We want our own walking humanoid for the rental fleet: two legs, two arms, proper five-finger hands and a head with a camera. Trade fairs, labs and warehouses take one for a week or two, and it comes back knocked, scuffed and sometimes dropped. We plan 100 a year. Parts for one should stay under about 40,000 euros, otherwise the weekly rate doesn't work.

It should stand 1.7 m tall, so that it can use benches and shelves made for people, and walk through a door with 700 mm clear width with its arms hanging. Each hand has to carry 3 kg, also at arm's length, and I want at least 650 mm from shoulder to fingertips. Keep it under 65 kg, because our people have to handle it in vans and on stands. It has to work for two hours on a charge, and our chargers are 48 V. It'll be indoors on flat floors, with some dust but no rain.

Customers aren't trained, so there must be a stop button that takes the power off the motors. The computers should keep running so that we can read the logs, and nothing may start by itself when the button is released. At the depot we start and repair robots hanging from a hoist with two shackles that have 12 mm pins, so it needs somewhere to hook those. A technician should be able to swap a dead joint within an hour with ordinary hand tools, and get a scuffed cover off without unplugging anything.

## Design

**What the legs and arms must hold**

I size at the limits: 65 kg plus 3 kg in each hand is 71 kg, or 697 N, at times on one leg.

- Knee, walking with 20° between the lines hip to knee and knee to ankle (10° on the joint, whose zero is already slightly bent): the knee lies 61 mm off the line from hip to ankle, so 697 × 0.061 = 43 N m. Catching a stumble with 70° between them, 200 mm off: 139 N m.
- Ankle, with the load at the edge of the foot plate: 697 × 0.110 = 77 N m in pitch, 697 × 0.0425 = 30 N m in roll.
- Hip roll, one-legged: at most 697 × 0.114 = 79 N m.
- Shoulder: 3 kg in the palm, 625 mm out, takes 18 N m. The arm itself adds about 14.

**1. One joint module in three sizes**

The price rules out a special drive for each joint. Of the 31 axes outside the hands, 23 use one layout: frameless motor, 100 to 1 strain wave gear, crossed roller output bearing, two encoders and a driver board. The sizes are 88 × 83, 73 × 78 and 63 × 75 mm. A 10 to 1 planetary gear would need 14 N m from the knee's motor; the 70 mm motor here peaks at 2.1. With 75% gear efficiency it gives 2.1 × 100 × 0.75 = 157 N m, and 5,600 rpm becomes 336°/s.

Rated and peak torques are 52/157, 35/82 and 17/49 N m. Hip roll (limited to 150 at its peak), hip pitch and knee get the large size; hip yaw, waist and shoulders the medium; ankles, arm yaw and elbows the small. Wrists, forearm twist and neck use eight bought 44 mm actuators, 5 N m each.

Eight screws hold a module to its link, so a dead joint is replaced as a tested unit.

**2. Three hip axes that can't share a point**

Roll and yaw cross at 876 mm height; pitch lies 133 mm lower, inside the thigh. The roll module sits behind the pelvis and turns a cradle whose far end runs in the front plate, so the leg hangs between two bearings. The pitch axis is also held on both sides, by the outer cheek and by a bearing in the fork's inner lobe.

**3. Knee power from higher up**

A module on the knee axis would lie 343 mm from the hip. Placed 123 mm below the hip, it has about an eighth of the swing inertia. Two steel links on 23 mm cranks drive the knee one to one.

A single link would load the knee's bearings with up to 157 / (0.023 × sin 29.7°) = 13.8 kN, too much for thin 25 × 37 × 7 mm ones. Two opposed links carry 6.9 kN each, as a pure couple. The cranks stay 30° away from dead centre through the whole 120° of travel. The thigh's neck above the knee then carries only body load: 697 N × 35 mm on two prongs of 6 × 25 mm gives 20 MPa.

**4. Two drives share each ankle, and the waist**

One small module on the ankle's pitch axis gives 49 N m where 77 are needed. Two in the calf, with rods to the heel, give 98 N m in pitch and 2 × 49 × 22/70 = 31 N m in roll, and keep the foot light. Both axes draw on the same drives, so they don't reach these figures together.

The waist does the same with two medium modules: 70 N m rated and 150 peak in pitch. Leaning 30° with the arms hanging and loaded takes about 32 kg × 9.81 × 0.31 m × sin 30° = 49 N m. With both arms stretched out it takes 49 + 2 × 32 = 113, which is for moments only.

**5. Arms that stay up**

The four shoulder modules have spring-applied brakes: 0.6 N m × 100 = 60 N m against 32. The payload takes 11.6 of the elbow's 17 N m and leaves 5.4 for forearm and hand. The hands are bought; four hooked fingers at 10 N hold 40 N against the load's 29.

**6. Power, stop and cables**

A 48 V, 15 Ah pack holds 720 Wh; at an estimated 280 W that is 2.6 hours. Two contactors in series feed the drives, each opened by its own contact of the stop button, and likewise by a radio stop, whose receiver sits on the power board. They stay open on release. The computers are fed from ahead of them.

Cables run from module to module, through the hollow axes wherever one lies in the way; the modules' bores are 8 mm. Knee and waist have clipped loops.

**7. Metal where it works, plastic where it scuffs**

The main frames of legs, pelvis and waist are 7075 aluminium for the sake of mass. Torso plates, arm tube, elbow housing and forearm frame are less loaded and use cheaper 6061. Knee cranks and links, crosses and ball shafts are 42CrMo4.

All shells carry no leads, and all but the feet's, which are glued to their plates, are separate from the frames. Buttons and charge socket stand on the torso frame, so the back shell comes off free.

**Making 100 a year**

- Module housings, shafts and tubes: turned, with a motor housing's stator and bearing seats in one chucking.
- Frames, forks and the cranks of ankle, waist and wrist: milled; inside corners are rounded for the cutter.
- Torso front and rear plates: laser-cut, 5 mm. Battery rails, strap and button panel: laser-cut and bent.
- Chest and thigh shells, six in all: injection moulded in aluminium tools, with 2.2 mm walls and 1° of draft. Openings face the way the mould opens or run out through the rim, so the tools need no slides.
- Other shells: PA12 printed from powder, so spares need no tool. The visor is smoked resin.

**Assembly and service**

1. Build and test each module.
2. Build the pelvis from its rear plate forward; hang the forks.
3. Build shins and feet, join them to the thighs, pin the knee links, and slide each leg into its fork.
4. Add waist, torso frame, power board, vision computer, neck and head bracket.
5. Fit the chest's front shell, motion computer, fans, battery and button panel, then its back shell; close the head with skull, camera and visor.
6. Add the arms. Thread each cable before its joint closes.
7. Zero the joints on the hoist, try the stop, then walk on a tether.

**Check against the brief**

- Height 1,700 mm: met.
- 700 mm door: met standing, with 608 mm over the elbows. That leaves 46 mm a side for the sway in walking, which is to be tested.
- Reach 650 mm: met, 723 mm.
- Under 65 kg: to be weighed. The estimate is 55 kg; adding up the pieces points nearer 60.
- 3 kg in each hand: to be tested. The elbow has little to spare for a long hold at full reach, and the shoulder uses 32 of its 35 N m there, 14 of them estimated, so the arm must be weighed first.
- Two hours: to be tested; 2.6 by calculation.
- 48 V charging: open. It takes a charger for 13 lithium cells in series, which ends at 54.6 V, and at most 10 A; I have to ask the buyer whether theirs are such.
- Stop button: the circuit does what was asked; to be tested. Only the shoulders have brakes, so a stopped robot sinks or falls unless it hangs, and its forearms drop. I traded that for mass, and a card sent with the robot tells customers so. That isn't enough, as with raised arms it falls 1.417 m to the shoulder + 0.723 m of reach = 2.14 m long. So it goes out with posts and belts, set up to keep people 2.5 m from wherever it walks, and with a radio stop for someone outside them. That opens the same two contactors, also when its signal is lost.
- Forearms that stay up after a stop: missed. The elbows need the shoulders' brakes, which makes their modules 10 mm longer, and the arms' inner shells must bulge as far. The brake reaches 21.5 mm from the axis and the motor's bore 25 mm, so the motor leads' 5.5 mm hole finds no room between them. A narrower brake or another way out for the leads has to be worked out, then the shells and cables round it.
- Hoist: met. Two ears with 14 mm holes take the pins. Even on one ear, 638 N on 2 × 7 × 5 mm gives 9 MPa, where 6061 yields at 240. The holes' centres lie only 9 mm above the torso's deck, and the eye of an ordinary shackle has a radius of about 12 mm, so the deck has a pocket 5 mm deep under each hole, which gives the eye 14 mm.
- Joint swap within an hour: to be tested. The hip joints, the knees and the waist's yaw are the slow ones, since the leg or the torso must come off.
- Covers off without unplugging: met for chest, visor, shoulders, cuffs and hip and waist modules, for the shins once the ankle cranks are off, and for the feet together with their plates; missed for the thighs, the upper arms and the forearms. The skull, which also holds in the neck's covers, lifts off only with the camera out; how that can stay plugged in has to be worked out. A cover that closes round a cable can't come off, so those of the hip and waist modules have an 8 mm slit, for cables of up to 7 mm. The forearm's sleeve is held between cuff and hand, and must be split into two halves. Their lower rim has to be worked out with them, as the sleeve's hangs 19 mm below the top of the hip roll cover and can strike it. The thighs' shells also close round the hip axis, between thigh frame and fork, and the upper arms' outer shells round the elbow, behind the forearm's bracket. How to split them there has to be worked out; it costs screws and perhaps further moulds.
- Dust, knocks and drops: to be tested. The gears are sealed, but the chest's two fans work through open vents, which need filter mats that aren't in the model yet.
- Parts cost: not costed. The shared module, printed small shells, aluminium tools and 6061 serve it. Quotes for 100 sets must be added up before release.

Other weak spots:

- Hip roll may average 79 × √½ = 56 N m in long walks, against 52 rated; its heating needs a test. On such walks the controller also rests the robot on both feet before the motor's thermistor reaches its limit.
- Ankle roll has almost no margin at the foot's edge. The toe rim beyond the plate is only nylon, so the controller keeps the load over the plate. On the plate's corners, pitch and roll together would take up to 36/98 + 29/31 = 1.3 times what one drive gives, so it must keep the load off those too.
- The last 15° of knee bend need the toes up, and the chin meets the collar at 22°.
- With the arms hanging, the forearms meet the hip roll covers when the waist has turned about 33°, so the controller turns it past 30° only with the arms raised.

The model that follows has no brakes in the elbows, no thigh shells that split at the hip, no upper arm shells that split at the elbow and no forearm sleeves in halves, and I won't release it without them.

design.py (build123d, millimetres) builds the pieces and their assembly, and ends with product, the parts list, where each made piece names the folder of its shop programs. Part 1 of 5:

FILE: design.py
import functools
import math
from bisect import bisect
from collections import Counter, namedtuple
from contextlib import contextmanager
from itertools import accumulate

from build123d import *

# The robot faces -x. Limbs are drawn as the right one, with y outward from the limb's middle; the left one is its mirror image.

# ---------------------------------------------------------------- skeleton
HIP_Y, ROLL_Z, HIP_Z = 114, 876, 743
KNEE_DRIVE_Z, KNEE_X, KNEE_Z = 620, -51, 404
CALF_X, CALF_Z = -36, (290, 224)  # the upper and the lower ankle module
ANKLE_X, ANKLE_Z = -41, 48
WAIST_Z, WAIST_DRIVE_Z = 1017, 1135
SHOULDER_Y, SHOULDER_Z, SHOULDER_RISE = 242, 1417, 20
ARM_SEAM_Z, ELBOW_Z, FOREARM_SEAM_Z, WRIST_Z = 1338, 1185, 1089, 912
NECK_Z, HEIGHT = 1560, 1700
KNEE_FLEX, ELBOW_FLEX, NECK_NOD = 120, 120, 30

# ---------------------------------------------------------------- features
CUT = Mode.SUBTRACT
LEAD_IN = 0.3
SLIP = 0.03  # comes off a spigot
PILOT = 0.012  # comes off one that centres a reducer or a bearing
PRESS = 0.02  # goes onto a shaft
DOWEL_PLAY = 0.05  # in the hole that slips over a dowel
PITCH = {2.5: 0.45, 3: 0.5, 4: 0.7, 5: 0.8, 6: 1.0, 8: 1.25}
CLEAR = {2.5: 2.9, 3: 3.4, 4: 4.5, 5: 5.5, 6: 6.6, 8: 9}
HEAD = {2.5: 4.5, 3: 5.5, 4: 7, 5: 8.5, 6: 10}  # ISO 4762
COUNTERBORE = {2.5: 5, 3: 6, 4: 7.5, 5: 9.5, 6: 11}
KEY = {2.5: 2, 3: 2.5, 4: 3, 5: 4, 6: 5, 8: 5}
BALL_SCREWS = {6: 25, 3: 16}  # their length, for each size of rod end
CABLE_BORE, BUSH_BORE, BUSH_LENGTH, LEAD_HOLE, TRUNNION_BORE = 8, 10, 8, 5.5, 12
MIDDLE = [(0, 0)]


def side(y=0.0, x=0.0, z=0.0):
    """A plane seen from the side: its sketch has x and z, and it faces -y."""
    return Plane((x, y, z), x_dir=(1, 0, 0), z_dir=(0, -1, 0))


def front(x=0.0, y=0.0, z=0.0):
    """A plane across the robot: its sketch has y and z, and it faces +x."""
    return Plane((x, y, z), x_dir=(0, 1, 0), z_dir=(1, 0, 0))


def level(z=0.0, x=0.0, y=0.0):
    return Plane((x, y, z))


def facing(origin, way, across=None):
    """A plane at origin that faces along way."""
    return Plane(origin, x_dir=across or ((0, 1, 0) if abs(Vector(way).X) > 0.9 else (1, 0, 0)), z_dir=way)


def shifted(plane, *by):
    return Plane(plane.origin + Vector(*by), plane.x_dir, plane.z_dir)


def polar(r, angle):
    return r * math.cos(math.radians(angle)), r * math.sin(math.radians(angle))


def slope_of(angle):
    return math.tan(math.radians(angle))


def circle_of(d, count, start=0.0):
    return [polar(d / 2, start + k * 360 / count) for k in range(count)]


def corners(x, y):
    return [(x, y), (-x, y), (-x, -y), (x, -y)]


def both(points):
    """Half an outline, from top to bottom, and its mirror image."""
    return [*points, *((-p[0], *p[1:]) for p in reversed(points))]


def outline(points, mode=Mode.ADD):
    """Adds a polygon to the sketch; a third number rounds that corner."""
    with BuildSketch(mode=Mode.PRIVATE) as shape:
        area = sum(a[0] * b[1] - b[0] * a[1] for a, b in zip(points, [*points[1:], points[0]]))
        Polygon(*[p[:2] for p in (points if area > 0 else points[::-1])], align=None)
        for x, y, *radius in points:
            if radius:
                fillet(shape.vertices().sort_by_distance((x, y))[0], radius[0])
    add(shape.sketch, mode=mode)


def disc(d, *points, mode=Mode.ADD):
    """Adds circles to the sketch."""
    with Locations(*(points or MIDDLE)):
        Circle(d / 2, mode=mode)


def lever(a, da, b, db, mode=Mode.ADD):
    """Adds two circles and their common tangents to the sketch."""
    along, off = math.degrees(math.atan2(b[1] - a[1], b[0] - a[0])), math.degrees(math.acos((da - db) / 2 / math.dist(a, b)))
    rim = lambda centre, d, angle: Vector(centre) + Vector(polar(d / 2, along + angle))
    with BuildSketch(mode=Mode.PRIVATE) as shape:
        with BuildLine():
            ThreePointArc(rim(a, da, off), rim(a, da, 180), rim(a, da, -off))
            Line(rim(a, da, -off), rim(b, db, -off))
            ThreePointArc(rim(b, db, -off), rim(b, db, 0), rim(b, db, off))
            Line(rim(b, db, off), rim(a, da, off))
        make_face()
    add(shape.sketch, mode=mode)


def blend(sketch, radius):
    """Rounds the sharp inside corners of a sketch for the cutter."""
    face = sketch.faces()[0]
    near = lambda v: sum(face.is_inside(Vector(v) + Vector(polar(0.3, a))) for a in range(3, 360, 10))
    fillet([v for v in sketch.vertices() if near(v) > 19], radius)


def pad(sketch, plane, z0, z1, mode=Mode.ADD):
    """Extrudes a sketch from z0 to z1 over the plane."""
    extrude(plane.offset(z0) * sketch.sketch_local, z1 - z0, dir=plane.z_dir, mode=mode)


def across(sketch, y0, y1, mode=Mode.ADD):
    """Extrudes a side view from y0 to y1."""
    pad(sketch, side(), -y0, -y1, mode)


def turn(profile, plane=Plane.XY, edge=0.0, mode=Mode.ADD):
    """Revolves (diameter, z) corners about the plane's axis; edge chamfers the square outside corners."""
    points = [Vector(d / 2, z) for d, z in profile]
    sense, corners = sum(a.cross(b).Z for a, b in zip(points, [*points[1:], points[0]])), []
    for a, p, b in zip([points[-1], *points], points, [*points[1:], points[0]]):
        square = p.X > 0 and (p - a).cross(b - p).Z * sense > 0 and abs((p - a).dot(b - p)) < 1e-6 and min((p - a).length, (b - p).length) > 2.5 * edge > 0
        corners += [p + (a - p).normalized() * edge, p + (b - p).normalized() * edge] if square else [p]
    revolve(Face(Wire.make_polygon([plane.from_local_coords((c.X, 0, c.Y)) for c in corners])), Axis(plane.origin, plane.z_dir), mode=mode)


def pins(plane, points, d, z0, z1, mode=Mode.ADD):
    """Round bosses from z0 to z1 over the plane."""
    add([Solid.make_cylinder(d / 2, abs(z1 - z0), Plane(plane.from_local_coords((*p, min(z0, z1))), plane.x_dir, plane.z_dir)) for p in points], mode=mode)


def bore(plane, points, d, z0, z1):
    pins(plane, points, d, z0, z1, CUT)


def socket(plane, points, d, mouth, floor):
    """Bores that take a bearing, a bush or a spigot, with a lead-in at the mouth."""
    for point in points:
        place = Plane(plane.from_local_coords((*point, 0)), plane.x_dir, plane.z_dir)
        turn([(0, mouth), (d + 2 * LEAD_IN, mouth), (d, mouth + math.copysign(LEAD_IN, floor - mouth)), (d, floor), (0, floor)], place, mode=CUT)


def spigot(plane, d, root, tip):
    turn([(0, root), (d, root), (d, tip + math.copysign(LEAD_IN, root - tip)), (d - 2 * LEAD_IN, tip), (0, tip)], plane)


def thread(plane, points, d, depth, through=False):
    """Tapped holes that go down from the plane; a blind one is drilled two pitches deeper."""
    bore(plane, points, d, 0, -depth)
    if not through:
        bore(plane, points, round(d - PITCH[d], 2), -depth, -depth - 2 * PITCH[d])


class Screws(namedtuple("Screws", "plane points d length grip")):
    """A row of cap screws. The plane lies in the joint and faces the heads; grip is what they clamp."""

    def clear(self, sink=0.0):
        bore(self.plane, self.points, CLEAR[self.d], 0, self.grip)
        if sink:
            bore(self.plane, self.points, COUNTERBORE[self.d], self.grip, self.grip + sink)

    def tap(self, through=0.0):
        thread(self.plane, self.points, self.d, through or self.reach, bool(through))

    @property
    def reach(self):
        return round(self.length - self.grip + 1.6 * PITCH[self.d], 1)

    @property
    def threads(self):
        spot = lambda p, z: tuple(self.plane.from_local_coords((*p, z)))
        return [{"male": False, "d": self.d, "pitch": PITCH[self.d], "from": spot(p, 0), "to": spot(p, -self.reach)} for p in self.points]

    def on(self, plane):
        """The same row, where its own coordinates lie on that plane."""
        return self._replace(plane=Plane(plane.location * self.plane.location))


# ---------------------------------------------------------------- register of pieces
PIECES, MAKERS = {}, {}
AL6061, AL7075, STEEL = "aluminium 6061-T6", "aluminium 7075-T6", "alloy steel 42CrMo4"
BLACK, BRIGHT, WHITE, DARK_STEEL = "#2b2b2e anodised aluminium", "clear anodised aluminium", "#eeeef1 paint", "blackened steel"


def made(name, maker, material, finish, *args):
    MAKERS[name] = functools.partial(maker, *args)
    PIECES[name] = {"folder": name.lower().replace(" ", "_"), "material": material, "finish": finish}


def handed(name, maker, material, finish, *args):
    """A right piece and its mirror image."""
    made(f"Right {name}", maker, material, finish, *args)
    made(f"Left {name}", lambda: mirror(shape(f"Right {name}"), Plane.XZ), material, finish)


def bought(name, maker, sold_as, *args, **words):
    MAKERS[name] = functools.partial(maker, *args)
    PIECES[name] = {"bought": sold_as, **words}


@functools.cache
def shape(name):
    return MAKERS[name]()


# ---------------------------------------------------------------- standard parts
def make_cap_screw(d, length):
    with BuildPart() as screw:
        turn([(0, -length), (d, -length), (d, 0), (HEAD[d], 0), (HEAD[d], d), (0, d)])
        with BuildSketch(level(d)):
            RegularPolygon(KEY[d] / 2, 6, major_radius=False)
        extrude(amount=-d / 2, mode=CUT)
    return screw.part


def make_ring(bore_d, outer, width):
    with BuildPart() as ring:
        turn([(bore_d, 0), (outer, 0), (outer, width), (bore_d, width)])
    return ring.part


def make_outer_ring(d, outer, width, flange=None):
    """The outer ring of a ball bearing with its shields; a flange (diameter, thickness) lies at z = width."""
    split = d + 0.3 * (outer - d) + 0.2
    rim = [(outer, width - flange[1]), (flange[0], width - flange[1]), (flange[0], width)] if flange else [(outer, width)]
    with BuildPart() as ring:
        turn([(split, 0.2), (outer - 2.4, 0.2), (outer - 2.4, 0), (outer, 0), *rim, (outer - 2.4, width), (outer - 2.4, width - 0.2), (split, width - 0.2), (split, width / 2 + 1.1), (split + 2.2, width / 2), (split, width / 2 - 1.1)])
    return ring.part


def make_inner_ring(d, outer, width, longer=0.0):
    split = d + 0.3 * (outer - d)
    with BuildPart() as ring:  # the balls are drawn as a ridge
        turn([(d, -longer), (split, -longer), (split, width / 2 - 1.1), (split + 2.2, width / 2), (split, width / 2 + 1.1), (split, width), (d, width)])
    return ring.part


def ball_bearing(name, sold_as, d, outer, width, grams, flange=None, longer=0.0, finish="bright steel"):
    bought(f"{name} outer ring", make_outer_ring, sold_as, d, outer, width, flange, grams=0.7 * grams, material="bearing steel", finish=finish)
    bought(f"{name} inner ring", make_inner_ring, sold_as, d, outer, width, longer, grams=0.3 * grams, material="bearing steel", finish="bright steel")


def make_dowel(d, length):
    with BuildPart() as dowel:
        turn([(0, 0), (d, 0), (d, length), (0, length)], edge=0.1 * d)
    return dowel.part


def dowel(d, length):
    bought(name := f"Dowel {d}x{length}", make_dowel, f"hardened dowel pin {d} m6 x {length}, steel, ISO 8734", d, length, material="bearing steel", finish="ground steel")
    return name


class Pivot(namedtuple("Pivot", "d length head head_height thread reach")):
    """A low-head shoulder screw; its shoulder seats on z = 0."""
    name = property(lambda p: f"Shoulder screw {p.d}x{p.length}, thread lock")


def make_shoulder_screw(p):
    top = p.length + 0.1
    with BuildPart() as screw:
        turn([(0, -p.reach), (p.thread, -p.reach), (p.thread, 0), (p.d - 0.04, 0), (p.d - 0.04, top), (p.head, top), (p.head, top + p.head_height), (0, top + p.head_height)])
        with BuildSketch(level(top + p.head_height)):
            RegularPolygon(p.d / 4, 6, major_radius=False)
        extrude(amount=-p.d / 3, mode=CUT)
    return screw.part


def make_bush(d, length, flange):
    """Wrapped from strip: the flange's bend leaves room for a pin's root, and the other end has a lead-in."""
    with BuildPart() as bush:
        turn([(d, 1.1), (d + 2, 0.1), (flange, 0.1), (flange, 1), (d + 2, 1), (d + 2, length - 0.6), (d + 1.5, length), (d, length)])
    return bush.part


RodEnd = namedtuple("RodEnd", "d ball neck width eye thickness length nut nut_height rod")


def make_rod_end_eye(r):
    """The ball's centre is the origin, its bore runs along z, the stud along x."""
    with BuildPart() as eye:
        turn([(0, -r.thickness / 2), (r.eye, -r.thickness / 2), (r.eye, r.thickness / 2), (0, r.thickness / 2)], edge=0.2 * r.thickness)
        pins(front(), MIDDLE, r.d, r.ball / 2, r.length)
        Sphere(r.ball / 2 + 0.03, mode=CUT)
    return eye.part


def make_rod_end_ball(r):
    waist = math.sqrt(r.ball ** 2 - r.neck ** 2) / 2
    with BuildPart() as ball:
        with BuildSketch(Plane.XZ):
            with BuildLine():
                ThreePointArc((r.neck / 2, -waist), (r.ball / 2, 0), (r.neck / 2, waist))
                Polyline((r.neck / 2, waist), (r.neck / 2, r.width / 2), (r.d / 2 + 0.02, r.width / 2), (r.d / 2 + 0.02, -r.width / 2), (r.neck / 2, -r.width / 2), (r.neck / 2, -waist))
            make_face()
        revolve(axis=Axis.Z)
    return ball.part


def make_thin_nut(d, flats, height):
    with BuildPart() as nut:
        with BuildSketch():
            RegularPolygon(flats / 2, 6, major_radius=False)
            disc(d, mode=CUT)
        extrude(amount=height)
    return nut.part


def make_flanged_screw(d, length):
    """ISO 7380-2."""
    flange, rim, dome, height = 2.27 * d, 0.2 * d, 1.75 * d, 0.55 * d
    with BuildPart() as screw:
        turn([(0, -length), (d, -length), (d, 0), (flange, 0), (flange, rim), (dome, rim), (1.45 * d, 0.42 * d), (d, height), (0, height)])
        with BuildSketch(level(height)):
            RegularPolygon(d / 3, 6, major_radius=False)
        extrude(amount=-d / 3, mode=CUT)
    return screw.part


def make_cable_clip(d):
    """Its screw stands on the origin; the cable runs along y."""
    loop = (CLIP_REACH + d / 2, d / 2 + 1)
    with BuildPart() as clip:
        with BuildSketch(mode=Mode.PRIVATE) as profile:
            outline([(-2.7, 0), (loop[0], 0), (loop[0], CLIP_SCREW.grip), (-2.7, CLIP_SCREW.grip)])
            disc(d + 1.9, loop)
            disc(d + 0.1, loop, mode=CUT)
        across(profile, -3, 3)
        CLIP_SCREW.clear()
    return clip.part


def make_cable_bush(hole, length):
    with BuildPart() as bush:
        turn([(0.8 * hole, 0.1 * hole), (1.2 * hole, 0.1 * hole), (1.2 * hole, 0), (hole + 0.04, 0), (hole + 0.04, -length), (0.8 * hole, -length)], edge=LEAD_IN)
    return bush.part


def cap_screw(d, length):
    name = f"Screw M{d}x{length}, nylon patch"  # the patch locks the thread
    bought(name, make_cap_screw, f"ISO4762 M{d}x{length}", d, length, finish="zinc steel" if (d, length) in BALL_SCREWS.items() else DARK_STEEL)
    return name


PIVOT, WAIST_PIVOT, WRIST_PIVOT = Pivot(10, 8, 16, 2.5, 8, 8), Pivot(10, 9, 14, 2.5, 8, 10), Pivot(5, 5, 8, 2, 4, 4.5)
KNEE_PIN, BALL_WASHER = Pivot(12, 8, 13.6, 3.3, 6, 8), (6.4, 11, 1.6)
ROD_END, SMALL_ROD_END = RodEnd(6, 14, 8.4, 14, 20, 6.5, 28, 10, 3, 10), RodEnd(3, 10, 4.4, 12, 13, 3.2, 17, 5.5, 1.5, 6)
for p in (PIVOT, WAIST_PIVOT, WRIST_PIVOT):
    bought(p.name, make_shoulder_screw, f"low head shoulder screw {p.d} x {p.length}, M{p.thread}, 12.9, ground", p, material="alloy steel", finish="bright steel",
           threads=[{"male": True, "d": p.thread, "pitch": PITCH[p.thread], "from": [0, 0, 0], "to": [0, 0, -p.reach]}])
for p, flange in ((KNEE_PIN, 20), (PIVOT, 18), (WRIST_PIVOT, 9)):  # inside a fork, each is drawn into its seat by a bolt through its bore
    bought(f"Bush {p.d}", make_bush, f"flanged PTFE composite bush {p.d} x {p.d + 2} x {p.length}", p.d, p.length, flange, material="steel, bronze and PTFE", finish="bronze", grams=p.d ** 2 / 30)
for r in (ROD_END, SMALL_ROD_END):
    sold_as = f"rod end M{r.d}, male, wide ball for {25 if r.d > 3 else 40} degrees of tilt"
    bought(f"Rod end eye M{r.d}", make_rod_end_eye, sold_as, r, material="alloy steel", finish=DARK_STEEL, threads=[{"male": True, "d": r.d, "pitch": PITCH[r.d], "from": [r.eye / 2, 0, 0], "to": [r.length, 0, 0]}])
    bought(f"Rod end ball M{r.d}", make_rod_end_ball, sold_as, r, material="bearing steel", finish="chrome")
    bought(f"Lock nut M{r.d}", make_thin_nut, f"ISO4035 M{r.d}", r.d, r.nut, r.nut_height, finish=DARK_STEEL)
bought("Ball washer", make_ring, "hardened washer ISO 7092 6, 300 HV", *BALL_WASHER, material="alloy steel", finish=DARK_STEEL)
CLIP_SCREW, CLIP_REACH = Screws(Plane.XY, MIDDLE, 3, 8, 2), 4.5
for d in (5, 7):
    bought(f"Cable clip {d}", make_cable_clip, f"P clip for a {d} mm cable", d, material="PA6", finish="black plastic", grams=0.4)
for name, hole, length in (("Cable bush", BUSH_BORE, BUSH_LENGTH), ("Lead bush", LEAD_HOLE, 3.3), ("Trunnion bush", TRUNNION_BORE, 8)):
    bought(name, make_cable_bush, f"ribbed open grommet for a {hole} mm hole", hole, length, material="PA6", finish="black plastic", grams=hole * length / 250)
bought("Dowel 4x16", make_dowel, "ISO2338 4x16", 4, 16)
bought("Insert M3", make_ring, "INSERT M3x4", 3, 4, -4)


# ---------------------------------------------------------------- skin
WALL, DRAFT, SEAM = 2.2, 1, 0.7
SHUT_OFF, ROOT = 4, 1.4  # mouldings: the lean where the cavity shuts on the core, and the radius of inside corners
LAND = 1.2  # printed shells: the least thickness of an edge where an opening leaves the skin aslant
# Rows: height, front, back, inner side, outer side
THIGH_ROWS = [(KNEE_Z - 33, -84, -17, -35, 35, 3.4, 4), (420, -84, -7, -46, 37, 3.2, 4), (450, -83, 3, -51, 38, 3.1, 4), (495, -81, 14, -51, 42, 2.8, 3.6), (545, -81, 34, -51, 46, 2.9, 3.2), (580, -81, 56, -53, 56, 3, 3),
              (620, -81, 68, -55, 63, 3, 3), (680, -81, 64, -55, 66, 3, 3.6), (725, -79, 59, -55, 65, 3, 4.2), (812, -76, 58, -55, 64, 3, 4.4)]
THIGH_FLATS = (-46, 50)
SHIN_ROWS = [(ANKLE_Z - 17, -61, -20, -28, 28, 4, 4), (70, -61, -17, -28, 28, 4, 4), (110, -58, -12, -26, 26, 3.6, 3.6), (150, -57, -10, -25, 25, 3.6, 3.6), (175, -59, -6, -31, 31, 3.2, 3.4), (200, -70, 1, -46, 46, 3.2, 3.6),
             (225, -77, 5, -51, 51, 3.2, 3.6), (290, -77, 5, -51, 51, 3.1, 3.6), (315, -72, 0, -45, 45, 3.1, 3.6), (340, -65, -7, -31, 31, 3, 3.2), (362, -66, -12, -24, 24, 3, 3.2), (385, -77, -19, -24, 24, 3, 3.2), (399, -82, -21, -24, 24, 3, 3.2)]
SHIN_FLAT = 42
BELLY_ROWS = [(1066, -94, 84, -114, 114, 3.4, 3.1), (1124, -99, 88, -126, 126, 3.4, 3.1), (1180, -111, 94, -137, 137, 3.5, 3.1)]
CHEST_ROWS = [(1232, -124, 98, -146, 146, 3.6, 3), (1250, -124, 99, -148.5, 148.5, 3.6, 3), (1290, -121, 101, -154, 154, 3.5, 3), (1347, -109, 100, -161, 161, 3.3, 3.1), (1406, -88, 90, -166, 166, 2.9, 3),
              (1425, -74, 82, -163, 163, 2.6, 2.8), (1440, -63, 73, -150, 150, 2.4, 2.5), (1449, -60, 68, -108, 108, 2.2, 2.2), (1457, -58, 63, -72, 72, 2, 2), (1469, -53, 56, -56, 56, 2, 2), (1483, -42, 46, -44, 44, 2, 2)]
SHOULDER_ROWS = [(ARM_SEAM_Z + 0.5, -42, 44, -42, 42, 2, 2), (1350, -42, 44, -42, 42, 2, 2), (1366, -42, 51, -42, 42, 2.4, 2.1), (1384, -42, 67, -42, 42, 3.6, 2.4), (1400, -42, 73, -42, 42, 6, 3.2), (SHOULDER_Z + 42, -42, 74, -42, 42, 7, 3.6)]
ARM_ROWS = [(ELBOW_Z - 40, -41, 41, -48, 50, 5, 5), (1205, -41, 43, -47, 49, 4.2, 4.2), (1232, -41, 46, -43, 43, 2.3, 2.3), (1270, -41, 47, -43, 43, 2, 2), (ARM_SEAM_Z - 0.5, -42, 44, -42, 42, 2, 2)]
CUFF_ROWS = [(FOREARM_SEAM_Z + 0.5, -39, 43, -41, 41, 2, 2), (1104, -37, 43, -40, 48, 2.2, 2.2), (1120, -35, 41, -39, 56, 2.7, 2.8), (1150, -35, 40, -39, 60, 4, 4), (ELBOW_Z + 40, -40, 40, -42, 62, 5, 5)]
FOREARM_ROWS = [(905, -48, 50, -48, 48, 2.2, 2.2), (950, -49, 53, -50, 50, 2.2, 2.2), (1010, -50, 55, -52, 52, 2.2, 2.2), (1055, -49, 55, -51, 51, 2.1, 2.1), (1074, -45, 50, -46, 46, 2, 2), (FOREARM_SEAM_Z - 0.5, -39, 43, -41, 41, 2, 2)]
HEAD_ROWS = [(1494, -80, -36, -22, 22, 2, 2), (1509, -94, 8, -42, 42, 2, 2), (1539, -107, 42, -58, 58, 2, 2), (1568, -111, 58, -67, 67, 2, 2), (1598, -111, 68, -72, 72, 2, 2), (HEIGHT, -106, 74, -73, 73, 2.1, 2.1)]


def half_round(fine, ways):
    """A spline through thirteen evenly spaced points of a fine polyline; ways are its directions at the ends."""
    run = [0, *accumulate((b - a).length for a, b in zip(fine, fine[1:]))]
    spots = [(bisect(run, s := run[-1] * k / 12) - 1, s) for k in range(1, 12)]
    points = [fine[0], *(fine[i] + (fine[i + 1] - fine[i]) * ((s - run[i]) / (run[i + 1] - run[i])) for i, s in spots), fine[-1]]
    return Edge.make_spline(points, [way * (run[-1] / 12) for way in ways], parameters=list(range(13)), scale=False)


def superellipse(first, second):
    """Half of one, as (along, out) from 1 to -1; each quarter has its own fullness."""
    turns = [(k * math.pi / 200, first if k < 100 else second) for k in range(1, 200)]
    return [(1, 0), *((math.copysign(abs(math.cos(t)) ** (2 / power), math.cos(t)), math.sin(t) ** (2 / power)) for t, power in turns), (-1, 0)]


def section(z, x0, x1, y0, y1, front, back):
    """A level outline: two half superellipses that meet at the sides."""
    x, y = (x0 + x1) / 2, (y0 + y1) / 2
    return Wire([half_round([Vector(x + (end - x) * out, y + (y1 - y) * along, z) for along, out in superellipse(power, power)], [Vector(way, 0, 0), Vector(-way, 0, 0)]) for end, power, way in ((x0, front, -1), (x1, back, 1))])


def half_section(row, way, behind, lean, slope):
    """The half of an outline that lies toward way. It starts behind the parting plane, and leaves it with draft; lean drafts the top (1) and the bottom (-1)."""
    z, x0, x1, y0, y1, front, back = row
    if way.X:
        centre, wide, deep, powers = Vector(0, (y0 + y1) / 2, z), Vector(0, (y1 - y0) / 2, 0), x1 if way.X > 0 else -x0, [back if way.X > 0 else front] * 2
    else:
        centre, wide, deep, powers = Vector((x0 + x1) / 2, 0, z), Vector((x1 - x0) / 2, 0, 0), y1 if way.Y > 0 else -y0, [back, front]
    outward, inward = way - Vector(0, 0, lean * slope), wide.normalized() * -slope
    fine = [centre + wide * along + (outward + inward * along) * (out * (deep + behind) - behind) for along, out in superellipse(*powers)]
    return Wire([half_round(fine, [outward + inward, inward - outward]), Edge.make_line(fine[-1], fine[0])])


def rounded(row, depth, how):
    """Rows that close an end over depth: a "dome", or a barrel about "x" or "y"."""
    z, x0, x1, y0, y1, *full = row
    x, y, out = (x0 + x1) / 2, (y0 + y1) / 2, []
    for f in (0.12, 0.2, 0.3, 0.4, 0.5, 0.6, 0.7, 0.8, 0.87, 0.93, 0.97, 0.99, 1):
        fore, aft, fy = {"dome": (f, f, f), "y": (f, f, 0.9 + 0.1 * f), "x": (0.95 + 0.05 * f, 0.76 + 0.24 * f, f)}[how]
        out.append((z + depth * (1 - math.sqrt(1 - f * f)), x + (x0 - x) * fore, x + (x1 - x) * aft, y + (y0 - y) * fy, y + (y1 - y) * fy, *full))
    return out


def even(rows):
    """Rows at even steps, on curves that pass through the given ones and never overshoot them."""
    steps = [math.hypot(b[0] - a[0], max(abs(v - u) for u, v in zip(a[1:5], b[1:5]))) for a, b in zip(rows, rows[1:])]
    rates = [[(v - u) / h for u, v in zip(a, b)] for a, b, h in zip(rows, rows[1:], steps)]
    slopes = [rates[0], *([2 * p * q / (p + q) if p * q > 0 else 0 for p, q in zip(a, b)] for a, b in zip(rates, rates[1:])), rates[-1]]
    out, count = [], min(max(round(sum(steps) / 8), 12), 38)
    for i in range(count):
        s, k = i * sum(steps) / (count - 1), 0
        while k < len(steps) - 1 and s > steps[k]:
            s, k = s - steps[k], k + 1
        t, h = s / steps[k], steps[k]
        out.append([(1 + 2 * t) * (1 - t) ** 2 * a + t * (1 - t) ** 2 * h * p + t * t * (3 - 2 * t) * b + t * t * (t - 1) * h * q for a, b, p, q in zip(rows[k], rows[k + 1], slopes[k], slopes[k + 1])])
    return out


def sections_of(rows, origin, wall=0.0, start=None, end=None, past=1.0):
    """Rows about the link's origin (x, z). With wall, those of the room inside. start, end: (depth, how) closes that end."""
    rows = [(z - origin[1], x0 - origin[0], x1 - origin[0], *rest) for z, x0, x1, *rest in rows]
    if wall:
        near = [(rows[max(k - 1, 0)], rows[min(k + 1, len(rows) - 1)]) for k in range(len(rows))]
        rows = [(r[0], *(r[i] + wall * math.hypot(1, (b[i] - a[i]) / (b[0] - a[0])) * (1 if i % 2 else -1) for i in range(1, 5)), *r[5:]) for r, (a, b) in zip(rows, near)]
    for way, how in ((1, start), (-1, end)):
        first, rest = (rows[0], rows[1:]) if way > 0 else (rows[-1], rows[-2::-1])
        first = (first[0] + way * (wall if how else -past * bool(wall)), *first[1:])
        rows = ((rounded(first, way * (how[0] - wall), how[1]) if how else [first]) + rest)[::way]
    return rows


def body(*args, **words):
    """A smooth upright solid through rows."""
    return Solid.make_loft([section(*r) for r in even(sections_of(*args, **words))])


def half_body(way, rows, origin, wall=0.0, crease=0, draft=DRAFT, **ends):
    """The half of a body that a mould opening toward way can form; crease is the number of a row where its skin breaks."""
    rows = sections_of(rows, origin, wall, **ends)
    lean = lambda z: 2 * (z - rows[0][0]) / (rows[-1][0] - rows[0][0]) - 1
    with BuildPart() as half:
        for run in (rows[:crease + 1], rows[crease:]) if crease else (rows,):
            add(Solid.make_loft([half_section(r, way, 2 if wall else 1, lean(r[0]), slope_of(draft)) for r in even(run)]))
    return half.part


def posts(plane, points, d, length, mode=Mode.ADD, draft=DRAFT):
    """Round bosses that widen with draft as they rise from the plane."""
    add([Solid.make_cone(d / 2, d / 2 + length * slope_of(draft), length, Plane(plane.from_local_coords(p), plane.x_dir, plane.z_dir)) for p in points], mode=mode)


def rooted_posts(room, *args):
    """Leaves bosses standing in a moulding's room, rounded into its wall."""
    posts(*args, CUT)
    fillet(room.edges(Select.NEW), ROOT)


def screw_recesses(screws, depth):
    with BuildPart() as recesses:
        pins(screws.plane, screws.points, CLEAR[screws.d], 0, screws.grip)
        posts(screws.plane.offset(screws.grip), screws.points, COUNTERBORE[screws.d], depth)
    return recesses.part


# The core forms the room, with the openings, and runs out through the notches of the rim; the cavity forms the skin and the recesses
Moulding = namedtuple("Moulding", "parting skin room notches recesses")


def make_moulding(form, way):
    m = form(way)
    with BuildPart() as shell:
        add(m.skin)
        add(m.room, mode=CUT)
        add(m.notches, mode=CUT)
        if m.recesses:
            add(m.recesses, mode=CUT)
        split(bisect_by=m.parting)
    return shell.part


def between(x=(-999, 999), y=(-999, 999), z=(-999, 1999)):
    """The room between pairs of planes."""
    return Solid.make_box(x[1] - x[0], y[1] - y[0], z[1] - z[0], Plane((x[0], y[0], z[0])))


def shell_screws(points, y, hand):
    """Screws that hold a half shell on the frame's face at y."""
    return Screws(facing((0, hand * y, 0), (0, hand, 0)), [(x, -hand * z) for x, z in points], 3, 10, 4)


class Clamshell(namedtuple("Clamshell", "plane points frame length")):
    """Screws that go through one half of a shell and through a frame of that thickness, into inserts in the other half. The plane is the frame's far face."""
    screws = property(lambda c: Screws(c.plane, c.points, 3, c.length, c.length - 4))

    def bosses(self):
        bore(self.plane, self.points, 9, 0, -70)
        bore(self.plane, self.points, 9, self.frame, 90)

    def holes(self):
        bore(self.plane, self.points, 4, 0, -6)
        self.screws.clear(60)


def seam(sketch, under, y0, y1):
    """Cuts a panel's seam: the side view of a band, from y0 to y1 and down to the solid under it."""
    with BuildPart(mode=Mode.PRIVATE) as groove:
        across(sketch, y0, y1)
        add(under, mode=CUT)
    add(groove.part, mode=CUT)


def blunt(shell):
    """Rounds the edges that the last cut has left in a skin."""
    fillet(shell.edges(Select.NEW).filter_by(GeomType.BSPLINE), LAND / 2)


def hollow(skin, fixing):
    """Adds the wall of a skin, with the bosses and holes of its screws."""
    with BuildPart(mode=Mode.PRIVATE) as room:
        add(skin(WALL))
        fixing.bosses()
    add(skin(0))
    add(room.part, mode=CUT)
    fixing.holes()


# ---------------------------------------------------------------- joint modules
# The axis is z. The mounting face lies on z = 0, the output stands out toward -z, the motor lies behind.
RATIO = 100
Gear = namedtuple("Gear", "od pitch_d width cup pcd boss bore boss_pcd boss_screw boss_length dowel rated grams")  # cup component set
Motor = namedtuple("Motor", "od stack winding rim gap_d bore rated peak grams")  # frameless motor
Output = namedtuple("Output", "width rollers pilot hub pcd screw moment grams")  # bolted crossed roller bearing
ROTOR_SHAFT, ROTOR_BORE, GENERATOR_BORE, TUBE = 15, 11, 14, 10
GENERATOR_SEAT = GENERATOR_BORE + 0.05  # a press fit
ROTOR_BEARING, ROTOR_BEARING_WIDTH, ROTOR_FLANGE, ROTOR_COLLAR = 24, 5, (26, 1.1), 17  # 6802 and F6802
SEAL_WIDTH, SEAL_SHOULDER = 4.5, 11.5  # V-ring VA-10
AIR_GAP, OUTPUT_PROUD = 0.6, 2
BOARD_D, BOARD_T, BOARD_BORE, BOARD_PCD, BOARD_LIFT, BOARD_ROOM = 58, 1.2, 11, 51, 3.2, 4.6
BOARD_HOLES = circle_of(BOARD_PCD, 3, 0)
BRAKE_D, BRAKE_LENGTH, BRAKE_HOLES = 43, 10, circle_of(37, 3, 0)
# One nonius ring lies under the board, on the rotor, and one over it, on the output; each has its own read head on its side of the board
CODE_RING_D, CODE_RING_T, CODE_RING_GAP, CODE_HUB, READ_HEAD_R = 29, 1.3, 1.4, (0.8, 3.3), 11.24
PLUG_WINDOW, PLUG_WINDOW_R, CAP_WALL, GROMMET = 19, 14.7, 1.5, 9
CAP_BORE, CAP_SPIGOT = 69.8, 1.5  # on the largest end plate: it centres the trunnion cap, and a plain cap goes over it with play
LEAD_ANGLE, MOTOR_PADS, BRAKE_PLUG, THERMISTOR_PLUG = 60, [polar(17, 36), polar(18, 71), polar(21, 100)], (21, -25), (21, 143)


class Module(namedtuple("Module", "size gear motor output screw mount_length bite stack_length end_screw end_pcd cap_d brake")):
    od = property(lambda m: m.gear.od + 3)
    plate = property(lambda m: m.screw + 3)  # thickness of the link's seat
    cup_z = property(lambda m: m.output.width + 0.5)
    boss_z = property(lambda m: m.cup_z + round(0.084 * m.gear.pitch_d, 1))
    spline_z = property(lambda m: m.cup_z + m.gear.cup)
    motor_z = property(lambda m: m.spline_z + m.gear.width)
    stack_z = property(lambda m: m.motor_z + 10)
    bearing_z = property(lambda m: m.stack_z + m.motor.stack + 3)
    end_z = property(lambda m: m.stack_z + m.motor.stack + m.motor.winding + 2)
    back_z = property(lambda m: m.bearing_z + 6.3)
    board_z = property(lambda m: m.back_z + m.brake + BOARD_LIFT)
    length = property(lambda m: m.board_z + BOARD_T + BOARD_ROOM + CAP_WALL)
    lead_r = property(lambda m: m.motor.od / 2 - 5)
    variant = property(lambda m: f"{m.size}{'B' * bool(m.brake)}")
    cap = property(lambda m: f"Module cap {m.cap_d}{'B' * bool(m.brake)}")
    seal_z = property(lambda m: m.spline_z - 2 - SEAL_WIDTH)
    pin = property(lambda m: m.gear.dowel[0])  # each dowel stands out by its diameter
    slip_hole = property(lambda m: m.pin + DOWEL_PLAY)
    pin_depth = property(lambda m: m.gear.dowel[1] - m.pin)
    cup_dowels = property(lambda m: circle_of(m.gear.boss_pcd, 2, 30))
    hub_dowels = property(lambda m: [polar(m.output.pcd / 2, angle) for angle in (60, -60)])  # a link fits in one position only
    spline_holes = property(lambda m: circle_of(m.gear.pcd, 12, 15))
    stack = property(lambda m: Screws(facing((0, 0, m.motor_z), (0, 0, -1)), m.spline_holes[1::3], m.screw, m.stack_length, m.stack_length - 1.5 * m.screw))
    mount = property(lambda m: Screws(facing((0, 0, m.motor_z), (0, 0, -1)), [p for k, p in enumerate(m.spline_holes) if k % 3 != 1], m.screw, m.mount_length, m.mount_length - m.bite))
    cup_screws = property(lambda m: Screws(level(m.cup_z), circle_of(m.gear.boss_pcd, 6, 0), m.gear.boss_screw, m.gear.boss_length, m.boss_z - m.cup_z + 2))
    end_screws = property(lambda m: Screws(level(m.end_z), circle_of(m.end_pcd, 4, 45), m.end_screw, 8, m.back_z - m.end_z))
    cap_screws = property(lambda m: Screws(level(m.back_z + BOARD_LIFT), BOARD_HOLES, 2.5, 8 + m.brake + 2 * bool(m.brake), m.brake + 4))
    brake_screws = property(lambda m: Screws(level(m.back_z), BRAKE_HOLES, 2.5, 10, 7))

    def hub_screws(self, length=10, grip=4):
        return Screws(facing((0, 0, -OUTPUT_PROUD), (0, 0, -1)), circle_of(self.output.pcd, 6, 30), self.output.screw, length, grip)


LARGE = Module(25, Gear(85, 63.5, 10, 21.8, 75, 40, 20, 30, 6, 16, (5, 10), 67, (210, 84, 110)), Motor(70, 10, 5, 2, 51, 40, 0.75, 2.1, (192, 72)), Output(11, 58, 64, 58, 46, 5, 420, (250, 220)), 4, 55, 8.7, 45, 3, 80, 73, 0)
MEDIUM = Module(20, Gear(70, 50.8, 7.5, 21.3, 62, 32, 16, 24, 5, 12, (4, 8), 40, (130, 56, 70)), Motor(60, 10, 4.5, 1.8, 43, 33, 0.5, 1.4, (138, 54)), Output(9, 48, 53, 48, 38, 4, 240, (140, 125)), 3, 45, 4.5, 35, 2.5, 65, 73, 0)
SMALL = Module(17, Gear(60, 43.2, 6.5, 21.4, 54, 27.2, 11, 19, 4, 12, (3, 8), 24, (75, 30, 42)), Motor(50, 8, 4, 1.6, 35, 26, 0.25, 0.7, (83, 33)), Output(9, 40, 45, 40, 28, 4, 170, (110, 90)), 3, 45, 4.7, 35, 2.5, 55, 63, 0)
BRAKED = MEDIUM._replace(brake=BRAKE_LENGTH)
TRUNNION, TRUNNION_END = 20, LARGE.length + 14.4
TRUNNION_SCREWS = LARGE.end_screws._replace(length=14, grip=LARGE.end_screws.grip + 6)
TRUNNION_BOARD_SCREWS = LARGE.cap_screws._replace(length=6, grip=BOARD_T)

# Bought miniature actuators, on the same axes as the modules
MINI_D, MINI_LENGTH, MINI_PILOT, MINI_HUB, MINI_BORE, MINI_PLATE = 44, 46, 30, 26, 6, 4
MINI_FRONT = Screws(facing((0, 0, 0), (0, 0, -1)), circle_of(37, 4, 45), 2.5, 6, 1.5)
MINI_REAR_HOLES = corners(*polar(18.5, 65))


def mini_rear(grip, length):
    return Screws(level(MINI_LENGTH), MINI_REAR_HOLES, 3, length, grip)


def mini_screws(grip=3, length=8):
    return Screws(facing((0, 0, -OUTPUT_PROUD), (0, 0, -1)), circle_of(17, 4, 45), 3, length, grip)


def make_output_outer_ring(m):
    o = m.output
    with BuildPart() as ring:
        turn([(o.rollers + 0.3, -1.5), (o.pilot - SLIP - 0.6, -1.5), (o.pilot - SLIP, -1.2), (o.pilot - SLIP, 0), (m.od, 0), (m.od, o.width - 2.2), (m.gear.od - PILOT, o.width - 2.2), (m.gear.od - PILOT, o.width), (o.rollers + 0.3, o.width),
              (o.rollers + 0.3, o.width / 2 + 2.2), (o.rollers + 4.4, o.width / 2), (o.rollers + 0.3, o.width / 2 - 2.2)])
        m.mount.clear()
        m.stack.clear(m.motor_z - m.stack.grip)
    return ring.part


def make_output_inner_ring(m):
    o = m.output
    with BuildPart() as ring:  # the rollers are drawn as a ridge
        turn([(m.gear.bore, -OUTPUT_PROUD), (o.rollers - 0.1, -OUTPUT_PROUD), (o.rollers - 0.1, o.width / 2 - 2.2), (o.rollers + 4, o.width / 2), (o.rollers - 0.1, o.width / 2 + 2.2), (o.rollers - 0.1, o.width - 0.5),
              (m.gear.boss, o.width - 0.5), (m.gear.boss, m.cup_z), (m.gear.bore, m.cup_z)])
        m.cup_screws.tap()
        m.hub_screws(11).tap()
        bore(level(m.cup_z), m.cup_dowels, m.pin, 0, -m.pin_depth)
        bore(level(-OUTPUT_PROUD), m.hub_dowels, m.pin, 0, m.pin_depth)
    return ring.part


def make_circular_spline(m):
    with BuildPart() as ring:  # the teeth are drawn smooth
        pins(Plane.XY, MIDDLE, m.gear.od - PILOT, m.spline_z, m.motor_z)
        bore(Plane.XY, MIDDLE, m.gear.pitch_d + 0.1, m.spline_z, m.motor_z)
        bore(Plane.XY, m.spline_holes, CLEAR[m.screw], m.spline_z, m.motor_z)
    return ring.part


def make_flexspline(m):
    g, low = m.gear, m.cup_z
    with BuildPart() as cup:
        turn([(g.bore, low), (g.boss, low), (g.boss, low + 0.6), (g.pitch_d - 5, low + 0.6), (g.pitch_d - 1, low + 2.6), (g.pitch_d - 1, m.spline_z - 1), (g.pitch_d - 0.3, m.spline_z), (g.pitch_d - 0.3, m.motor_z),
              (g.pitch_d - 2.2, m.motor_z), (g.pitch_d - 2.2, low + 2.9), (g.pitch_d - 5.6, low + 1.2), (g.boss, low + 1.2), (g.boss, m.boss_z), (g.bore, m.boss_z)])
        m.cup_screws.clear()
        bore(Plane.XY, m.cup_dowels, m.slip_hole, low, m.boss_z)
    return cup.part


def make_wave_generator(m):
    d, z = m.gear.pitch_d, m.motor_z - 0.3
    with BuildPart() as plug:  # drawn round, without its ellipse of a few tenths
        turn([(GENERATOR_BORE, m.spline_z - 2), (20, m.spline_z - 2), (20, m.spline_z + 2), (0.7 * d, m.spline_z + 2), (0.7 * d, m.spline_z), (d - 2.5, m.spline_z), (d - 2.5, z), (0.88 * d, z), (0.88 * d, z - 2), (0.78 * d, z - 2), (0.78 * d, z), (GENERATOR_BORE, z)])
    return plug.part


def make_gear_housing(m):
    o, g = m.output, m.gear
    with BuildPart() as housing:
        turn([(g.od, o.width - 2), (m.od, o.width - 2), (m.od, m.motor_z + 2), (g.od, m.motor_z + 2), (g.od, m.spline_z), (round(g.pitch_d + 3), m.spline_z), (round(g.pitch_d + 3), o.width), (g.od, o.width)], edge=LEAD_IN)
        bore(Plane.XY, m.spline_holes, CLEAR[m.screw], o.width, m.spline_z)
    return housing.part


def make_motor_housing(m):
    z, room, relief = m.motor_z, m.motor.od - 2 * m.motor.rim + 1, round(m.gear.pitch_d + 2)
    shoulder = z + 5.5 - ROTOR_FLANGE[1]
    with BuildPart() as housing:
        turn([(ROTOR_BEARING, z + 0.6), (relief, z + 0.6), (relief, z), (m.gear.od - PILOT, z), (m.gear.od - PILOT, z + 2.3), (m.od, z + 2.3), (m.od, m.end_z), (m.motor.od + 0.05, m.end_z), (m.motor.od + 0.05, m.stack_z),
              (room, m.stack_z), (room, shoulder), (ROTOR_BEARING, shoulder)], edge=LEAD_IN)
        for low in (z + 11, z + 15) if m.size == LARGE.size else ():  # cooling fins
            turn([(m.od - 3, low), (m.od, low), (m.od, low + 2), (m.od - 3, low + 2)], mode=CUT)
        m.stack.tap()
        m.mount.tap()
        m.end_screws.tap()
    return housing.part


def make_stator(m):
    k, z0, z1 = m.motor, m.stack_z, m.stack_z + m.motor.stack
    outer, inner = k.od - 2 * k.rim, k.gap_d + 2.6
    with BuildPart() as stator:
        turn([(k.gap_d, z0), (inner, z0), (inner, z0 - k.winding + 1.3), (inner + 2.6, z0 - k.winding), (outer - 2.6, z0 - k.winding), (outer, z0 - k.winding + 1.3), (outer, z0), (k.od, z0),
              (k.od, z1), (outer, z1), (outer, z1 + k.winding - 1.3), (outer - 2.6, z1 + k.winding), (inner + 2.6, z1 + k.winding), (inner, z1 + k.winding - 1.3), (inner, z1), (k.gap_d, z1)])
    return stator.part


def make_rotor_shaft(m):
    z, seat, carrier = m.motor_z, ROTOR_SHAFT + 0.01, m.motor.bore - 0.04
    end = m.back_z + m.brake
    with BuildPart() as shaft:
        turn([(ROTOR_BORE, m.spline_z - 2), (GENERATOR_SEAT, m.spline_z - 2), (GENERATOR_SEAT, z - 0.3), (seat, z - 0.3), (seat, z + 5.5), (ROTOR_COLLAR, z + 5.5), (ROTOR_COLLAR, z + 7), (m.motor.bore + 2, z + 7), (m.motor.bore + 2, z + 8),
              (carrier, z + 8), (carrier, m.bearing_z - 1), (ROTOR_COLLAR, m.bearing_z - 1), (ROTOR_COLLAR, m.bearing_z), (seat, m.bearing_z), (seat, end), (ROTOR_BORE, end)], edge=LEAD_IN)
    return shaft.part


def held(datums, rounds=(), faces=(), place=0.03, position=0.025):
    """A turned piece's tolerances. datums and faces: (diameter, z); rounds: (diameter, z, grade)."""
    at = lambda d, z: [d / 2, 0, z]
    return {"general": "ISO 2768-mK", "datums": [at(*p) for p in datums],
            "features": [*({"at": at(d, z), "size": grade, "position": position, "ra": 0.8} for d, z, grade in rounds), *({"at": at(*p), "place": place} for p in faces)]}


def module_tolerances(m):
    """The pilots that centre the reducer, the seats of the rotor, and the lengths that set the wave spring and the encoders' gaps."""
    z, g, seat, end = m.motor_z, m.gear, ROTOR_SHAFT + 0.01, m.back_z + m.brake
    shaft = [(GENERATOR_SEAT, m.spline_z + 2, "js6"), (seat, z + 3, "js6"), (seat, m.bearing_z + 2.5, "js6")]
    housing = [(g.od - PILOT, z + 1, "h6"), (ROTOR_BEARING, z + 2.5, "H6"), (m.motor.od + 0.05, m.end_z - 2, "H6")]
    plate = [(m.motor.od + 0.05 - PILOT, m.end_z - 0.4, "h6"), (ROTOR_BEARING + 0.02, m.bearing_z + 2.5, "JS6")]
    sheet = {f"Rotor shaft {m.variant}": held([(16, z + 5.5), shaft[1][:2]], shaft, [(16, m.bearing_z), (13, end), (14.5, z - 0.3)]),
            f"Motor housing {m.size}": held([(g.od - 2, z), housing[0][:2]], housing, [(25.5, z + 5.5 - ROTOR_FLANGE[1]), (m.od - 2, m.end_z)]),
            f"End plate {m.size}": held([(m.od - 2, m.end_z), plate[0][:2]], plate, [(22, m.bearing_z + 5.5), (24, m.back_z), (BOARD_PCD + 4, m.back_z + BOARD_LIFT)]),
            f"Gear housing {m.size}": held([(g.od - 2, m.spline_z), (g.od, z - 2)], [(g.od, z - 2, "H6"), (g.od, m.output.width - 1, "H6")], [(g.od - 2, m.output.width)]),
            f"Cable tube {m.variant}": held([(g.boss - 1.5, m.boss_z), (g.bore - PILOT, m.cup_z)], [(g.bore - PILOT, m.cup_z, "h6")])}
    if m.size == LARGE.size:
        cap = [(CAP_BORE, m.back_z + 1, "H7"), (TRUNNION - PILOT, TRUNNION_END - 3, "h7")]
        sheet[f"End plate {m.size}"]["features"].append({"at": [(CAP_BORE - PILOT) / 2, 0, m.back_z + 0.5], "size": "h8", "position": 0.05})
        sheet["Trunnion cap"] = held([(m.od - 4, m.back_z), cap[0][:2]], cap, position=0.05)
    return sheet


def make_cable_tube(m):
    g, end = m.gear, m.board_z + BOARD_T + CODE_HUB[1]
    with BuildPart() as tube:  # its flange is the flexspline's clamp ring, and keeps the dowels in
        turn([(CABLE_BORE, m.cup_z - 2), (g.bore - PILOT, m.cup_z - 2), (g.bore - PILOT, m.boss_z), (g.boss, m.boss_z), (g.boss, m.boss_z + 2), (SEAL_SHOULDER, m.boss_z + 2), (SEAL_SHOULDER, m.seal_z),
              (TUBE - 0.04, m.seal_z), (TUBE - 0.04, end), (CABLE_BORE, end)], edge=LEAD_IN)
        bore(Plane.XY, m.cup_screws.points, CLEAR[g.boss_screw], m.boss_z, m.boss_z + 2)
    return tube.part


def make_v_ring():
    """It grips the cable tube, and its lip runs on the wave generator's hub."""
    d, grip, lip = TUBE, 0.4, SEAL_WIDTH + 0.04
    with BuildPart() as ring:  # drawn nearly as fitted; free, it is 5.5 wide on a bore of 9
        turn([(d - grip, 0), (d + 4, 0), (d + 4.6, 1.8), (d + 2, 2.8), (d + 6, lip - 0.5), (d + 6, lip), (d + 5, lip), (d - grip, 3.3)])
    return ring.part


def make_end_plate(m):
    z, pilot = m.bearing_z, m.motor.od + 0.05 - PILOT
    with BuildPart() as plate:
        turn([(ROTOR_BEARING + 0.02, z), (29, z), (29, m.end_z - 1), (pilot, m.end_z - 1), (pilot, m.end_z), (m.od, m.end_z), (m.od, m.back_z), (20, m.back_z), (20, z + 5.5), (ROTOR_BEARING + 0.02, z + 5.5)], edge=LEAD_IN)
        if m.size == LARGE.size:  # it centres the cap
            outer, top = CAP_BORE - PILOT, m.back_z + CAP_SPIGOT
            turn([(CAP_BORE - 3, m.back_z), (outer, m.back_z), (outer, top - LEAD_IN), (outer - 2 * LEAD_IN, top), (CAP_BORE - 3, top)])
        pins(Plane.XY, BOARD_HOLES, 5.5, m.back_z, m.back_z + BOARD_LIFT)
        thread(level(m.back_z + BOARD_LIFT), BOARD_HOLES, 2.5, m.back_z + BOARD_LIFT - m.end_z + 1, True)
        m.end_screws.clear()
        bore(Plane.XY, [polar(m.lead_r, LEAD_ANGLE)], LEAD_HOLE, z, m.back_z)  # motor leads
        if m.size == BRAKED.size:
            m.brake_screws.tap(m.back_z - m.end_z + 1)
    return plate.part


def make_module_cap(m):
    """It stands on z = 0, on the end plate. The plugs are reached through the window."""
    board, top = m.brake + BOARD_LIFT + BOARD_T, m.length - m.back_z
    d = SMALL.cap_d if m.brake else m.cap_d
    skirt = [(d - 2 * CAP_WALL, 3), (m.cap_d - 2 * CAP_WALL, 3), (m.cap_d - 2 * CAP_WALL, 0), (m.cap_d, 0), (m.cap_d, 3 + CAP_WALL), (d, 3 + CAP_WALL)] if m.brake else [(d - 2 * CAP_WALL, 0), (d, 0)]
    with BuildPart() as cap:
        turn([*skirt, (d, top - 0.8), (d - 1.6, top), (GROMMET, top), (GROMMET, top - CAP_WALL), (d - 2 * CAP_WALL, top - CAP_WALL)])
        with BuildSketch(mode=Mode.PRIVATE) as bosses:
            disc(d - 1)
            disc(d - 2 * CAP_WALL, mode=CUT)
            for x, y in BOARD_HOLES:
                lever((x, y), 7, (x * d / BOARD_PCD, y * d / BOARD_PCD), 7)
            disc(d - 1, mode=Mode.INTERSECT)
            blend(bosses, 2.2)
        pad(bosses, Plane.XY, board, top - CAP_WALL)
        Screws(level(board), BOARD_HOLES, 2.5, 8, m.cap_screws.grip - m.brake - BOARD_T).clear(4)
        with BuildSketch(mode=Mode.PRIVATE) as window:
            outline(both([(PLUG_WINDOW / 2, 45), (PLUG_WINDOW / 2, PLUG_WINDOW_R, 2.5)]))
        pad(window, Plane.XY.rotated((0, 0, 90)), board, top, CUT)
        if d == LARGE.cap_d:  # vents
            bore(Plane.XY, [*circle_of(38, 4, 45), *(polar(31, angle) for angle in (-90, -45, 45, 90))], 2, top - CAP_WALL, top)
    return cap.part


def make_grommet():
    with BuildPart() as grommet:  # z = 0 is the cap's outer face
        turn([(7.2, 0.8), (12, 0.8), (12, 0), (GROMMET, 0), (GROMMET, -CAP_WALL), (12, -CAP_WALL), (12, -CAP_WALL - 0.8), (7.2, -CAP_WALL - 0.8)])
    return grommet.part


def make_driver_board():
    with BuildPart() as board:
        with BuildSketch():
            disc(BOARD_D)
            disc(BOARD_BORE, mode=CUT)
            disc(2.7, *BOARD_HOLES, mode=CUT)
        extrude(amount=BOARD_T)
    return board.part


def make_motor_code_ring():
    top = BOARD_LIFT - CODE_RING_GAP
    with BuildPart() as ring:  # z = 0 is the shaft's end
        turn([(ROTOR_SHAFT + 0.05, -1.2), (18, -1.2), (18, top - CODE_RING_T), (CODE_RING_D, top - CODE_RING_T), (CODE_RING_D, top), (ROTOR_SHAFT - 1, top), (ROTOR_SHAFT - 1, 0), (ROTOR_SHAFT + 0.05, 0)])
    return ring.part

def make_output_code_ring():
    (low, high), back = CODE_HUB, CODE_RING_GAP + CODE_RING_T
    with BuildPart() as ring:  # z = 0 is the board's upper face; a feeler over the read head sets the gap while the glue cures
        turn([(TUBE, low), (13, low), (13, CODE_RING_GAP), (CODE_RING_D, CODE_RING_GAP), (CODE_RING_D, back), (13, back), (13, high), (TUBE, high)])
    return ring.part


def make_brake_body():
    with BuildPart() as brake:
        turn([(20, 0), (BRAKE_D, 0), (BRAKE_D, BRAKE_LENGTH), (20, BRAKE_LENGTH), (20, 4), (31, 4), (31, 1.6), (20, 1.6)])
        BRAKED.brake_screws._replace(plane=Plane.XY).clear(3)
    return brake.part


def make_brake_disc():
    with BuildPart() as hub:
        turn([(ROTOR_SHAFT + 0.04, 0.5), (19, 0.5), (19, 1.8), (30, 1.8), (30, 3.8), (19, 3.8), (19, 7), (ROTOR_SHAFT + 0.04, 7)])
    return hub.part


def make_mini_case():
    with BuildPart() as case:
        turn([(MINI_HUB + 0.4, -1.5), (MINI_PILOT - SLIP, -1.5), (MINI_PILOT - SLIP, 0), (MINI_D, 0), (MINI_D, MINI_LENGTH - 1), (MINI_D - 2, MINI_LENGTH), (MINI_BORE, MINI_LENGTH), (MINI_BORE, 8.2), (MINI_HUB + 0.4, 8.2),
              (MINI_HUB + 0.4, 5.5), (MINI_HUB + 3.4, 4), (MINI_HUB + 0.4, 2.5)])
        MINI_FRONT.tap()
        mini_rear(4, 10).tap()
        with BuildSketch(level(MINI_LENGTH)):  # the sockets for the bus, in and out
            with Locations((0, MINI_D / 2), (0, -MINI_D / 2)):
                Rectangle(8, 10)
        extrude(amount=-8, mode=CUT)
    return case.part


def make_mini_output():
    with BuildPart() as flange:
        turn([(MINI_BORE + 3, -OUTPUT_PROUD), (MINI_HUB, -OUTPUT_PROUD), (MINI_HUB, 2.5), (MINI_HUB + 3, 4), (MINI_HUB, 5.5), (MINI_HUB, 8), (MINI_BORE, 8), (MINI_BORE, 0), (MINI_BORE + 3, 0)])
        mini_screws(2).tap()
    return flange.part


def mini_seat(plane):
    socket(plane, MIDDLE, MINI_PILOT, 0, -MINI_PLATE)
    MINI_FRONT.on(plane).clear(MINI_PLATE - MINI_FRONT.grip)


def mini_hub(plane, reach, screws, sink=20.0):
    pins(plane, MIDDLE, MINI_HUB, -OUTPUT_PROUD, -reach)
    spigot(plane, MINI_BORE + 3 - SLIP, -OUTPUT_PROUD, -0.5)
    screws.on(plane).clear(sink)
    bore(plane, MIDDLE, MINI_BORE + 0.5, 0, -OUTPUT_PROUD - screws.grip - sink)


def make_trunnion_cap():
    """The hip pitch module's cap, in the module's coordinates; its journal runs in the fork's inner lobe."""
    m, turned = LARGE, Plane.XY.rotated((0, 0, 90))
    top = m.length
    with BuildPart() as cap:
        turn([(CAP_BORE, m.back_z), (m.od, m.back_z), (m.od, top), (60, top), (60, top + 3.4), (24, top + 3.4), (24, top + 5.4), (TRUNNION - PILOT, top + 5.4), (TRUNNION - PILOT, TRUNNION_END), (TRUNNION_BORE, TRUNNION_END),
              (TRUNNION_BORE, top - 2), (CAP_BORE, top - 2)], edge=LEAD_IN)
        TRUNNION_SCREWS.clear(6)
        with BuildSketch(mode=Mode.PRIVATE) as window:
            outline(both([(PLUG_WINDOW / 2, 50), (PLUG_WINDOW / 2, PLUG_WINDOW_R, 3.5)]))
        pad(window, turned, m.board_z + BOARD_T, top + 3.4, CUT)
        with BuildSketch(mode=Mode.PRIVATE) as way:  # the feed goes from the bore to the terminals here, over the encoder ring
            outline(both([(4.5, 20), (4.5, 0)]))
        pad(way, turned, top - 2, top + 2.4, CUT)
    return cap.part


def seat(m, plane, thickness=0.0):
    """Cuts the pilot and the eight screw holes of a module that stands on the plane."""
    depth = thickness or m.plate
    socket(plane, MIDDLE, m.output.pilot, 0, -depth)
    bore(plane, m.mount.points, CLEAR[m.screw], 0, -depth)
    bore(plane, m.mount.points, COUNTERBORE[m.screw], m.motor_z - m.mount.grip, -depth)


def dowel_holes(m, plane, depth=0.0):
    """They slip over the two dowels in the output of a module on the plane."""
    bore(plane, m.hub_dowels, m.slip_hole, -OUTPUT_PROUD, -OUTPUT_PROUD - (depth or m.pin + 0.5))
